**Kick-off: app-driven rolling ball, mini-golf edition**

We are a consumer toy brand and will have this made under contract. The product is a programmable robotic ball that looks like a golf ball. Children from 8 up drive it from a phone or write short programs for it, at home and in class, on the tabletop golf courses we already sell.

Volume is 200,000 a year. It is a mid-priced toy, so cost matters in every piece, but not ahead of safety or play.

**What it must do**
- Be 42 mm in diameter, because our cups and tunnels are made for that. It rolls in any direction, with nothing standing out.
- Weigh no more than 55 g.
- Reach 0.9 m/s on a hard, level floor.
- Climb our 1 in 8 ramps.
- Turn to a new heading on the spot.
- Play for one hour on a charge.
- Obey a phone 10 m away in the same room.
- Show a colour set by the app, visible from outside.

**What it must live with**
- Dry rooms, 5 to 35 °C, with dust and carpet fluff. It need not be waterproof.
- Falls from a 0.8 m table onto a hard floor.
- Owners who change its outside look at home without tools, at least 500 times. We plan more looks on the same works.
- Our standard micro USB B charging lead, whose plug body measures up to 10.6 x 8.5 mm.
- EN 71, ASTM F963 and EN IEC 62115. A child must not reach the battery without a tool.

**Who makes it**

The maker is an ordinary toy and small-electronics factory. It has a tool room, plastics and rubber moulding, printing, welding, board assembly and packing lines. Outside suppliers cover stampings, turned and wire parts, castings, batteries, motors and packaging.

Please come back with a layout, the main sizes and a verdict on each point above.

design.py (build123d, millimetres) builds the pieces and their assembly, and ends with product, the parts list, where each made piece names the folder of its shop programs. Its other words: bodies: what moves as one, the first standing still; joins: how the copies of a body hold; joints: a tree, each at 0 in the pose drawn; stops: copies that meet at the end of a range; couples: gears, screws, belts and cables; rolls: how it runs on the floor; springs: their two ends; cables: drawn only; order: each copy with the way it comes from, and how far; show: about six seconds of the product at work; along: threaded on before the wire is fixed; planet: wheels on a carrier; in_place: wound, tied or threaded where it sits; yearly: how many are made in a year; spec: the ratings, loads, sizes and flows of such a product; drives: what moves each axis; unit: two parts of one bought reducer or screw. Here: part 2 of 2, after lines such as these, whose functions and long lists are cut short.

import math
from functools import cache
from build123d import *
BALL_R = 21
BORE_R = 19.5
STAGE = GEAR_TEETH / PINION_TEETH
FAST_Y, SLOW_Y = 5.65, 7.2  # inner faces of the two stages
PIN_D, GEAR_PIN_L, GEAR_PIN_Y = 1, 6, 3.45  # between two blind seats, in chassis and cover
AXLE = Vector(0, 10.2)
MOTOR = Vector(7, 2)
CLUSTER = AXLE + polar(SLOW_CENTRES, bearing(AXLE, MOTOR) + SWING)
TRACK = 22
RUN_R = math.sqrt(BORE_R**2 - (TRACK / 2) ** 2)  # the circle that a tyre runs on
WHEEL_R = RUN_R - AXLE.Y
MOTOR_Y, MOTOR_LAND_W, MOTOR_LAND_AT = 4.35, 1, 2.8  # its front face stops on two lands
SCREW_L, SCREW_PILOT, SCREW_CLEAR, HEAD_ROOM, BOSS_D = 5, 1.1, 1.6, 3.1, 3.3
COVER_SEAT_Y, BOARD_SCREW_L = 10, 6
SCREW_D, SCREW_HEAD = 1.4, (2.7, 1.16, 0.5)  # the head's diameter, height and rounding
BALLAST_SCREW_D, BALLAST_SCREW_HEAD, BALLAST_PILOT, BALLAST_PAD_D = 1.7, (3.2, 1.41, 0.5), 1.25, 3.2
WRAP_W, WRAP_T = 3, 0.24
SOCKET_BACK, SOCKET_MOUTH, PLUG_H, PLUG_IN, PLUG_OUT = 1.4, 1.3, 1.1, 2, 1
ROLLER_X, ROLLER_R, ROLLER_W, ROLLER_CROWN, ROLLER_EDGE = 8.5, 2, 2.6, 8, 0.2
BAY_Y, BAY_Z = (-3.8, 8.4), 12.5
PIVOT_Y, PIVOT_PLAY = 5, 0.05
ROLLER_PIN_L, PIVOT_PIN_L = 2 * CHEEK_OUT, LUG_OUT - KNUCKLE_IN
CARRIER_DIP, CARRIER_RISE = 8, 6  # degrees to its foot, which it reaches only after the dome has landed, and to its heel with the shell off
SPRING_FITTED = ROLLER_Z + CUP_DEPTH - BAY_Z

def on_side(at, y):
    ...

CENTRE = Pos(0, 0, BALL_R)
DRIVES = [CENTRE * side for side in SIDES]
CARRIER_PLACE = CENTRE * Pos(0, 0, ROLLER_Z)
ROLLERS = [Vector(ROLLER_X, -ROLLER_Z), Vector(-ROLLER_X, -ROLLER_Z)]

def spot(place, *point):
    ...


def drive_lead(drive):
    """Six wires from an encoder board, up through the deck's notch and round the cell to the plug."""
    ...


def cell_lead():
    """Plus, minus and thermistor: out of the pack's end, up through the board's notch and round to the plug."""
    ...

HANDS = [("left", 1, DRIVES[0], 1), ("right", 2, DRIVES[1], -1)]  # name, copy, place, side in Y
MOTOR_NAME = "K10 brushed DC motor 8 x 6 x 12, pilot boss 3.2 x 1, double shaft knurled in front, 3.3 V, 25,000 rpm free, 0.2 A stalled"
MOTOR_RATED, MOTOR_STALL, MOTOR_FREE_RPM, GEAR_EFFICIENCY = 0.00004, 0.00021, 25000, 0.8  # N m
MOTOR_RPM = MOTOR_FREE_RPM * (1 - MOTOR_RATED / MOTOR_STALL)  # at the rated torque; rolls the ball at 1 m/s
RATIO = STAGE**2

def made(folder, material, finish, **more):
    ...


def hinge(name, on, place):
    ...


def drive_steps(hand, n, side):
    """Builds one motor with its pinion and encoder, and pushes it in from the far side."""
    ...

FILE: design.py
def gear_steps(hand, n, side):
    out = {"from": [0, side, 0], "travel": 16}
    return [{"put": [f"Gear pin-{n}"], **out}, {"put": [f"Cluster gear-{n}"], **out}, {"put": [f"Wheel-{n}"], **out},
            {"put": [f"Gear cover-{n}"], **out}, {"put": [f"Screw-{2 * n - 1}", f"Screw-{2 * n}"], **out},
            {"group": f"{hand} hub", "steps": [{"put": [f"Hub-{n}"]}, {"put": [f"Tyre-{n}"], **out}]}, {"put": [f"@{hand} hub"], **out}]


DOWN = {"from": [0, 0, 1], "travel": 22}
RUN = 360 * RUN_R / WHEEL_R  # a wheel's degrees for one roll of the ball
SPIN = 360 * TRACK / WHEEL_R  # one wheel's degrees for a full turn of the heading

product = {
    "name": "Golf robot ball",
    "yearly": 200000,
    "pieces": {
        # Polypropylene passes the light, strips off a deep catch and bears being snapped at every charge
        "Front shell": made("front_shell", "PP", "white plastic"),
        "Rear shell": made("rear_shell", "PP", "white plastic"),
        "Chassis": made("chassis", "PC", "light grey plastic"),
        "Gear cover": made("gear_cover", "PC", "light grey plastic"),
        "Upper housing": made("upper_housing", "PC", "clear"),
        "Ballast": made("ballast", "zinc", "nickel"),
        "Axle": made("axle", "stainless steel 304", "stainless steel"),
        "Pinion": made("pinion", "PA6", "white plastic"),
        "Cluster gear": made("cluster_gear", "acetal (POM)", "#e8dfc0 plastic"),
        "Wheel": made("wheel", "PA6", "white plastic"),
        "Hub": made("hub", "acetal (POM)", "white plastic"),
        "Tyre": made("tyre", "silicone", "#2f8fd8 rubber"),
        "Roller carrier": made("roller_carrier", "acetal (POM)", "dark grey plastic"),
        "Roller": made("roller", "PA6", "white plastic"),
        "Spring": made("spring", "stainless steel 304", "stainless steel"),
        "Main board": made("main_board", "FR4", "white plastic"),
        "Encoder board": made("encoder_board", "FR4", "green plastic"),
        "Cell tape": made("cell_tape", "foam", "black foam"),
        "Separator": made("separator", "PET", "white plastic"),
        "Motor can": {"bought": MOTOR_NAME, "material": "steel", "finish": "zinc steel", "grams": 1.95},  # with the armature's mass
        "Motor rotor": {"bought": MOTOR_NAME, "material": "steel", "finish": "steel", "grams": 0.07},
        "Encoder magnet": {"bought": "bonded NdFeB encoder magnet disc 4.5 x 1, 6 poles", "material": "bonded magnet", "finish": "black plastic", "grams": 0.09},
        "Cell": {"bought": "lithium polymer cell 551717, 3.7 V 135 mAh, with protection circuit and 10k thermistor, 19 x 17.5 x 5.5 overall", "material": "lithium polymer", "finish": "aluminium", "grams": 3.4},
        "Cell wrap": {"bought": f"polyimide tape {WRAP_W} mm wide", "material": "polyimide", "finish": "#c8861e plastic", "grams": 0.07},
        "USB socket": {"bought": "micro USB B receptacle Molex 105017", "material": "stainless steel", "finish": "stainless steel", "grams": 0.25},
        "Drive socket": {"bought": "JST SM06B-SURS-TF socket, 6 ways, 0.5 A", "material": "PA6", "finish": "#e8dfc0 plastic", "grams": 0.06},
        "Drive plug": {"bought": "JST 06SUR-32S plug, 6 ways, 0.5 A", "material": "PA6", "finish": "white plastic", "grams": 0.03},
        "Cell socket": {"bought": "JST SM03B-SURS-TF socket, 3 ways, 0.5 A", "material": "PA6", "finish": "#e8dfc0 plastic", "grams": 0.04},
        "Cell plug": {"bought": "JST 03SUR-32S plug, 3 ways, 0.5 A", "material": "PA6", "finish": "white plastic", "grams": 0.02},
        "Gear pin": {"bought": f"ISO2338 {PIN_D}x{GEAR_PIN_L}", "finish": "stainless steel"},
        "Roller pin": {"bought": f"headed pin {PIN_D} x {ROLLER_PIN_L:g}, knurled under the head", "material": "stainless steel", "finish": "stainless steel", "grams": 0.045},
        "Pivot pin": {"bought": f"headed pin {PIN_D} x {PIVOT_PIN_L:g}, knurled under the head", "material": "stainless steel", "finish": "stainless steel", "grams": 0.035},
        "Screw": {"bought": f"TAPPING {SCREW_D}x{SCREW_L}"},
        "Board screw": {"bought": f"TAPPING {SCREW_D}x{BOARD_SCREW_L}"},
        "Ballast screw": {"bought": f"TAPPING {BALLAST_SCREW_D}x{SCREW_L}"},
    },
    "bodies": {
        "unit": ["Chassis-1"],
        "shell": ["Front shell-1", "Rear shell-1"],
        **{f"{hand} wheel": [f"Wheel-{n}", f"Hub-{n}", f"Tyre-{n}"] for hand, n, _, _ in HANDS},
        **{f"{hand} cluster": [f"Cluster gear-{n}"] for hand, n, _, _ in HANDS},
        **{f"{hand} rotor": [f"Motor rotor-{n}", f"Pinion-{n}", f"Encoder magnet-{n}"] for hand, n, _, _ in HANDS},
        "carrier": ["Roller carrier-1", "Roller pin-1", "Roller pin-2"],
        "front roller": ["Roller-1"],
        "rear roller": ["Roller-2"],
    },
    # Each tyre is stretched into its groove, between two flanges and on two flats, and needs no join.
    "joins": [
        ["Front shell-1", "Rear shell-1", "snap"],
        ["Axle-1", "Chassis-1", "press"],
        ["Cell wrap-1", "Cell-1", "glue"],
        ["Separator-1", "Cell-1", "glue"],
        ["USB socket-1", "Main board-1", "solder"],
        ["Cell socket-1", "Main board-1", "solder"],
        ["Cell plug-1", "Cell socket-1", "press"],
        *([f"{a}-{n}", b.format(n), how] for n in (1, 2) for a, b, how in (
            ("Pinion", "Motor rotor-{}", "press"), ("Encoder magnet", "Motor rotor-{}", "glue"),
            ("Encoder board", "Motor can-{}", "solder"), ("Motor can", "Chassis-1", "press"), ("Hub", "Wheel-{}", "press"),
            ("Roller pin", "Roller carrier-1", "press"), ("Pivot pin", "Upper housing-1", "press"),
            ("Cell tape", "Chassis-1", "glue"), ("Cell tape", "Cell-1", "glue"),
            ("Drive socket", "Main board-1", "solder"), ("Drive plug", "Drive socket-{}", "press"))),
    ],
    "joints": [
        # The shell has no bearing: it turns every way on two tyres and two rollers
        {**hinge("shell", "unit", CENTRE), "type": "ball"},
        *(hinge(f"{hand} {name}", "unit", drive * on_side(at, y)) for hand, _, drive, _ in HANDS
          for name, at, y in (("wheel", AXLE, TRACK / 2), ("cluster", CLUSTER, SLOW_Y), ("rotor", MOTOR, MOTOR_Y))),
        # With the shell off the rollers rise 0.5 more, until the carrier's heel meets the floor
        {**hinge("carrier", "unit", CARRIER_PLACE * Pos(0, PIVOT_Y)), "axis": [1, 0, 0], "range": [0, CARRIER_DIP]},
        *(hinge(name, "carrier", CENTRE * on_side(at, 0)) for name, at in zip(("front roller", "rear roller"), ROLLERS)),
    ],
    "stops": [{"joint": "carrier", "at": CARRIER_DIP, "between": ["Roller carrier-1", "Upper housing-1"]},
              {"joint": "carrier", "at": 0, "between": ["Roller-1", "Front shell-1"]}],
    "couples": [
        *({"follows": f"{hand} cluster", "drive": f"{hand} wheel", "ratio": -STAGE, "between": [f"Cluster gear-{n}", f"Wheel-{n}"]} for hand, n, _, _ in HANDS),
        *({"follows": f"{hand} rotor", "drive": f"{hand} cluster", "ratio": -STAGE, "between": [f"Pinion-{n}", f"Cluster gear-{n}"]} for hand, n, _, _ in HANDS),
        # Both tyres drive the shell: it rolls by the mean of the wheels, and the heading turns by their difference
        {"follows": "shell.turn", "drive": "left wheel", "friction": True, "planet": True, "ratio": WHEEL_R / RUN_R, "between": ["Rear shell-1", "Tyre-1"]},
        *({"follows": name, "drive": "shell.turn", "friction": True, "planet": True, "ratio": BORE_R / ROLLER_R, "between": [f"Roller-{n}", "Front shell-1"]} for n, name in ((1, "front roller"), (2, "rear roller"))),
    ],
    "drives": [{"joint": f"{hand} wheel", "by": [f"Motor can-{n}", f"Motor rotor-{n}"], "rated": MOTOR_RATED * RATIO * GEAR_EFFICIENCY,
                "peak": MOTOR_STALL * RATIO * GEAR_EFFICIENCY, "speed": MOTOR_RPM * 6 / RATIO, "brake": False} for hand, n, _, _ in HANDS],
    "springs": [{"copy": "Spring-1", "from": ["unit", spot(CENTRE, 0, 0, BAY_Z)], "to": ["carrier", spot(CENTRE, 0, 0, BAY_Z + SPRING_FITTED)]}],
    "rolls": {"along": [1, 0, 0], "wheels": [["shell.turn", "Front shell-1", "Rear shell-1"]], "driven_by": "shell.turn"},
    # Rails: VBUS 5 V, 0.5 A from the USB socket to the BQ21040 charger (125 mA); VBAT 3.7 V, 0.5 A from the cell's
    #   three-wire lead (plus, minus, thermistor); 3.3 V, 0.3 A from the MIC5504 for radio processor, gyroscope and lights;
    #   VENC, 10 mA, is the 3.3 V rail behind a switching transistor.
    # Each motor (0.2 A stalled) hangs on its own bridge of two CSD25480F3 and two CSD13380F3 (1.7 A), by the red and black wires of
    #   its six-wire lead. The bridges and their 74HC00 gates run straight from VBAT, so the cell takes the braking current back;
    #   the processor measures VBAT, and pulses them so that the motors get 3.3 V at most.
    # Each encoder (two DRV5011) is fed from VENC by white and yellow, and answers on orange and blue.
    # There is no brake, fan or stop button: when the processor sleeps or resets, WAKE falls and the bridges short the motors.
    "cables": [*drive_lead(DRIVES[0]), *drive_lead(DRIVES[1]), *cell_lead()],
    "order": [
        {"put": ["Chassis-1"]},
        {"put": ["Ballast-1"], "from": [0, 0, 1], "travel": 30},
        *({"put": [f"Ballast screw-{n}"], "from": [0, side, 0], "travel": 16} for _, n, _, side in HANDS),
        {"put": ["Axle-1"], "from": [0, 1, 0], "travel": 32},
        *(step for hand, n, _, side in HANDS for step in drive_steps(hand, n, side)),
        *(step for hand, n, _, side in HANDS for step in gear_steps(hand, n, side)),
        {"put": ["Cell tape-1", "Cell tape-2"], **DOWN},
        {"group": "cell", "steps": [{"put": ["Cell-1"]}, {"put": ["Cell wrap-1"], "in_place": "wound"}]},
        {"put": ["@cell"], **DOWN},
        {"put": ["Separator-1"], **DOWN},
        {"group": "board", "steps": [{"put": ["Main board-1"]},
                                     {"put": ["USB socket-1", "Drive socket-1", "Drive socket-2"], "from": [0, 0, -1], "travel": 5},
                                     {"put": ["Cell socket-1"], "from": [0, 0, 1], "travel": 5}]},
        {"put": ["@board"], **DOWN},
        *({"put": [f"Drive plug-{n}"], "from": [0, -side, 0], "travel": PLUG_IN + 1} for _, n, _, side in HANDS),
        {"put": ["Cell plug-1"], "path": [[PLUG_IN + 0.5, 0, 0], [0, 0, 3]]},
        {"put": ["Upper housing-1"], **DOWN},
        {"put": ["Board screw-1", "Board screw-2"], **DOWN},
        {"put": ["Spring-1"], **DOWN},
        {"group": "rollers", "steps": [{"put": ["Roller carrier-1"]}, {"put": ["Roller-1", "Roller-2"], **DOWN},
                                       {"put": ["Roller pin-1", "Roller pin-2"], "from": [0, -1, 0], "travel": 10}]},
        {"put": ["@rollers"], **DOWN},
        *({"put": [f"Pivot pin-{n}"], "from": [way, 0, 0], "travel": 16} for n, way in ((1, 1), (2, -1))),
        # A squeeze beside the seam parts the halves again, for the USB socket and the screws
        {"put": ["Front shell-1"], "from": [0, -1, 0], "travel": 25},
        {"put": ["Rear shell-1"], "from": [0, 1, 0], "travel": 25},
    ],
    "show": [
        {"light": True, "seconds": 0.5},
        {"move": {"left wheel": RUN, "right wheel": RUN}, "seconds": 2.5},
        {"move": {"right wheel": RUN + SPIN, "shell.tilt": 360}, "seconds": 1.5},
        {"move": {"left wheel": 0, "right wheel": SPIN}, "seconds": 2},
    ],
    "spec": {"size": [2 * BALL_R] * 3, "grams": 46, "volts": 3.7, "run_hours": 1},
}
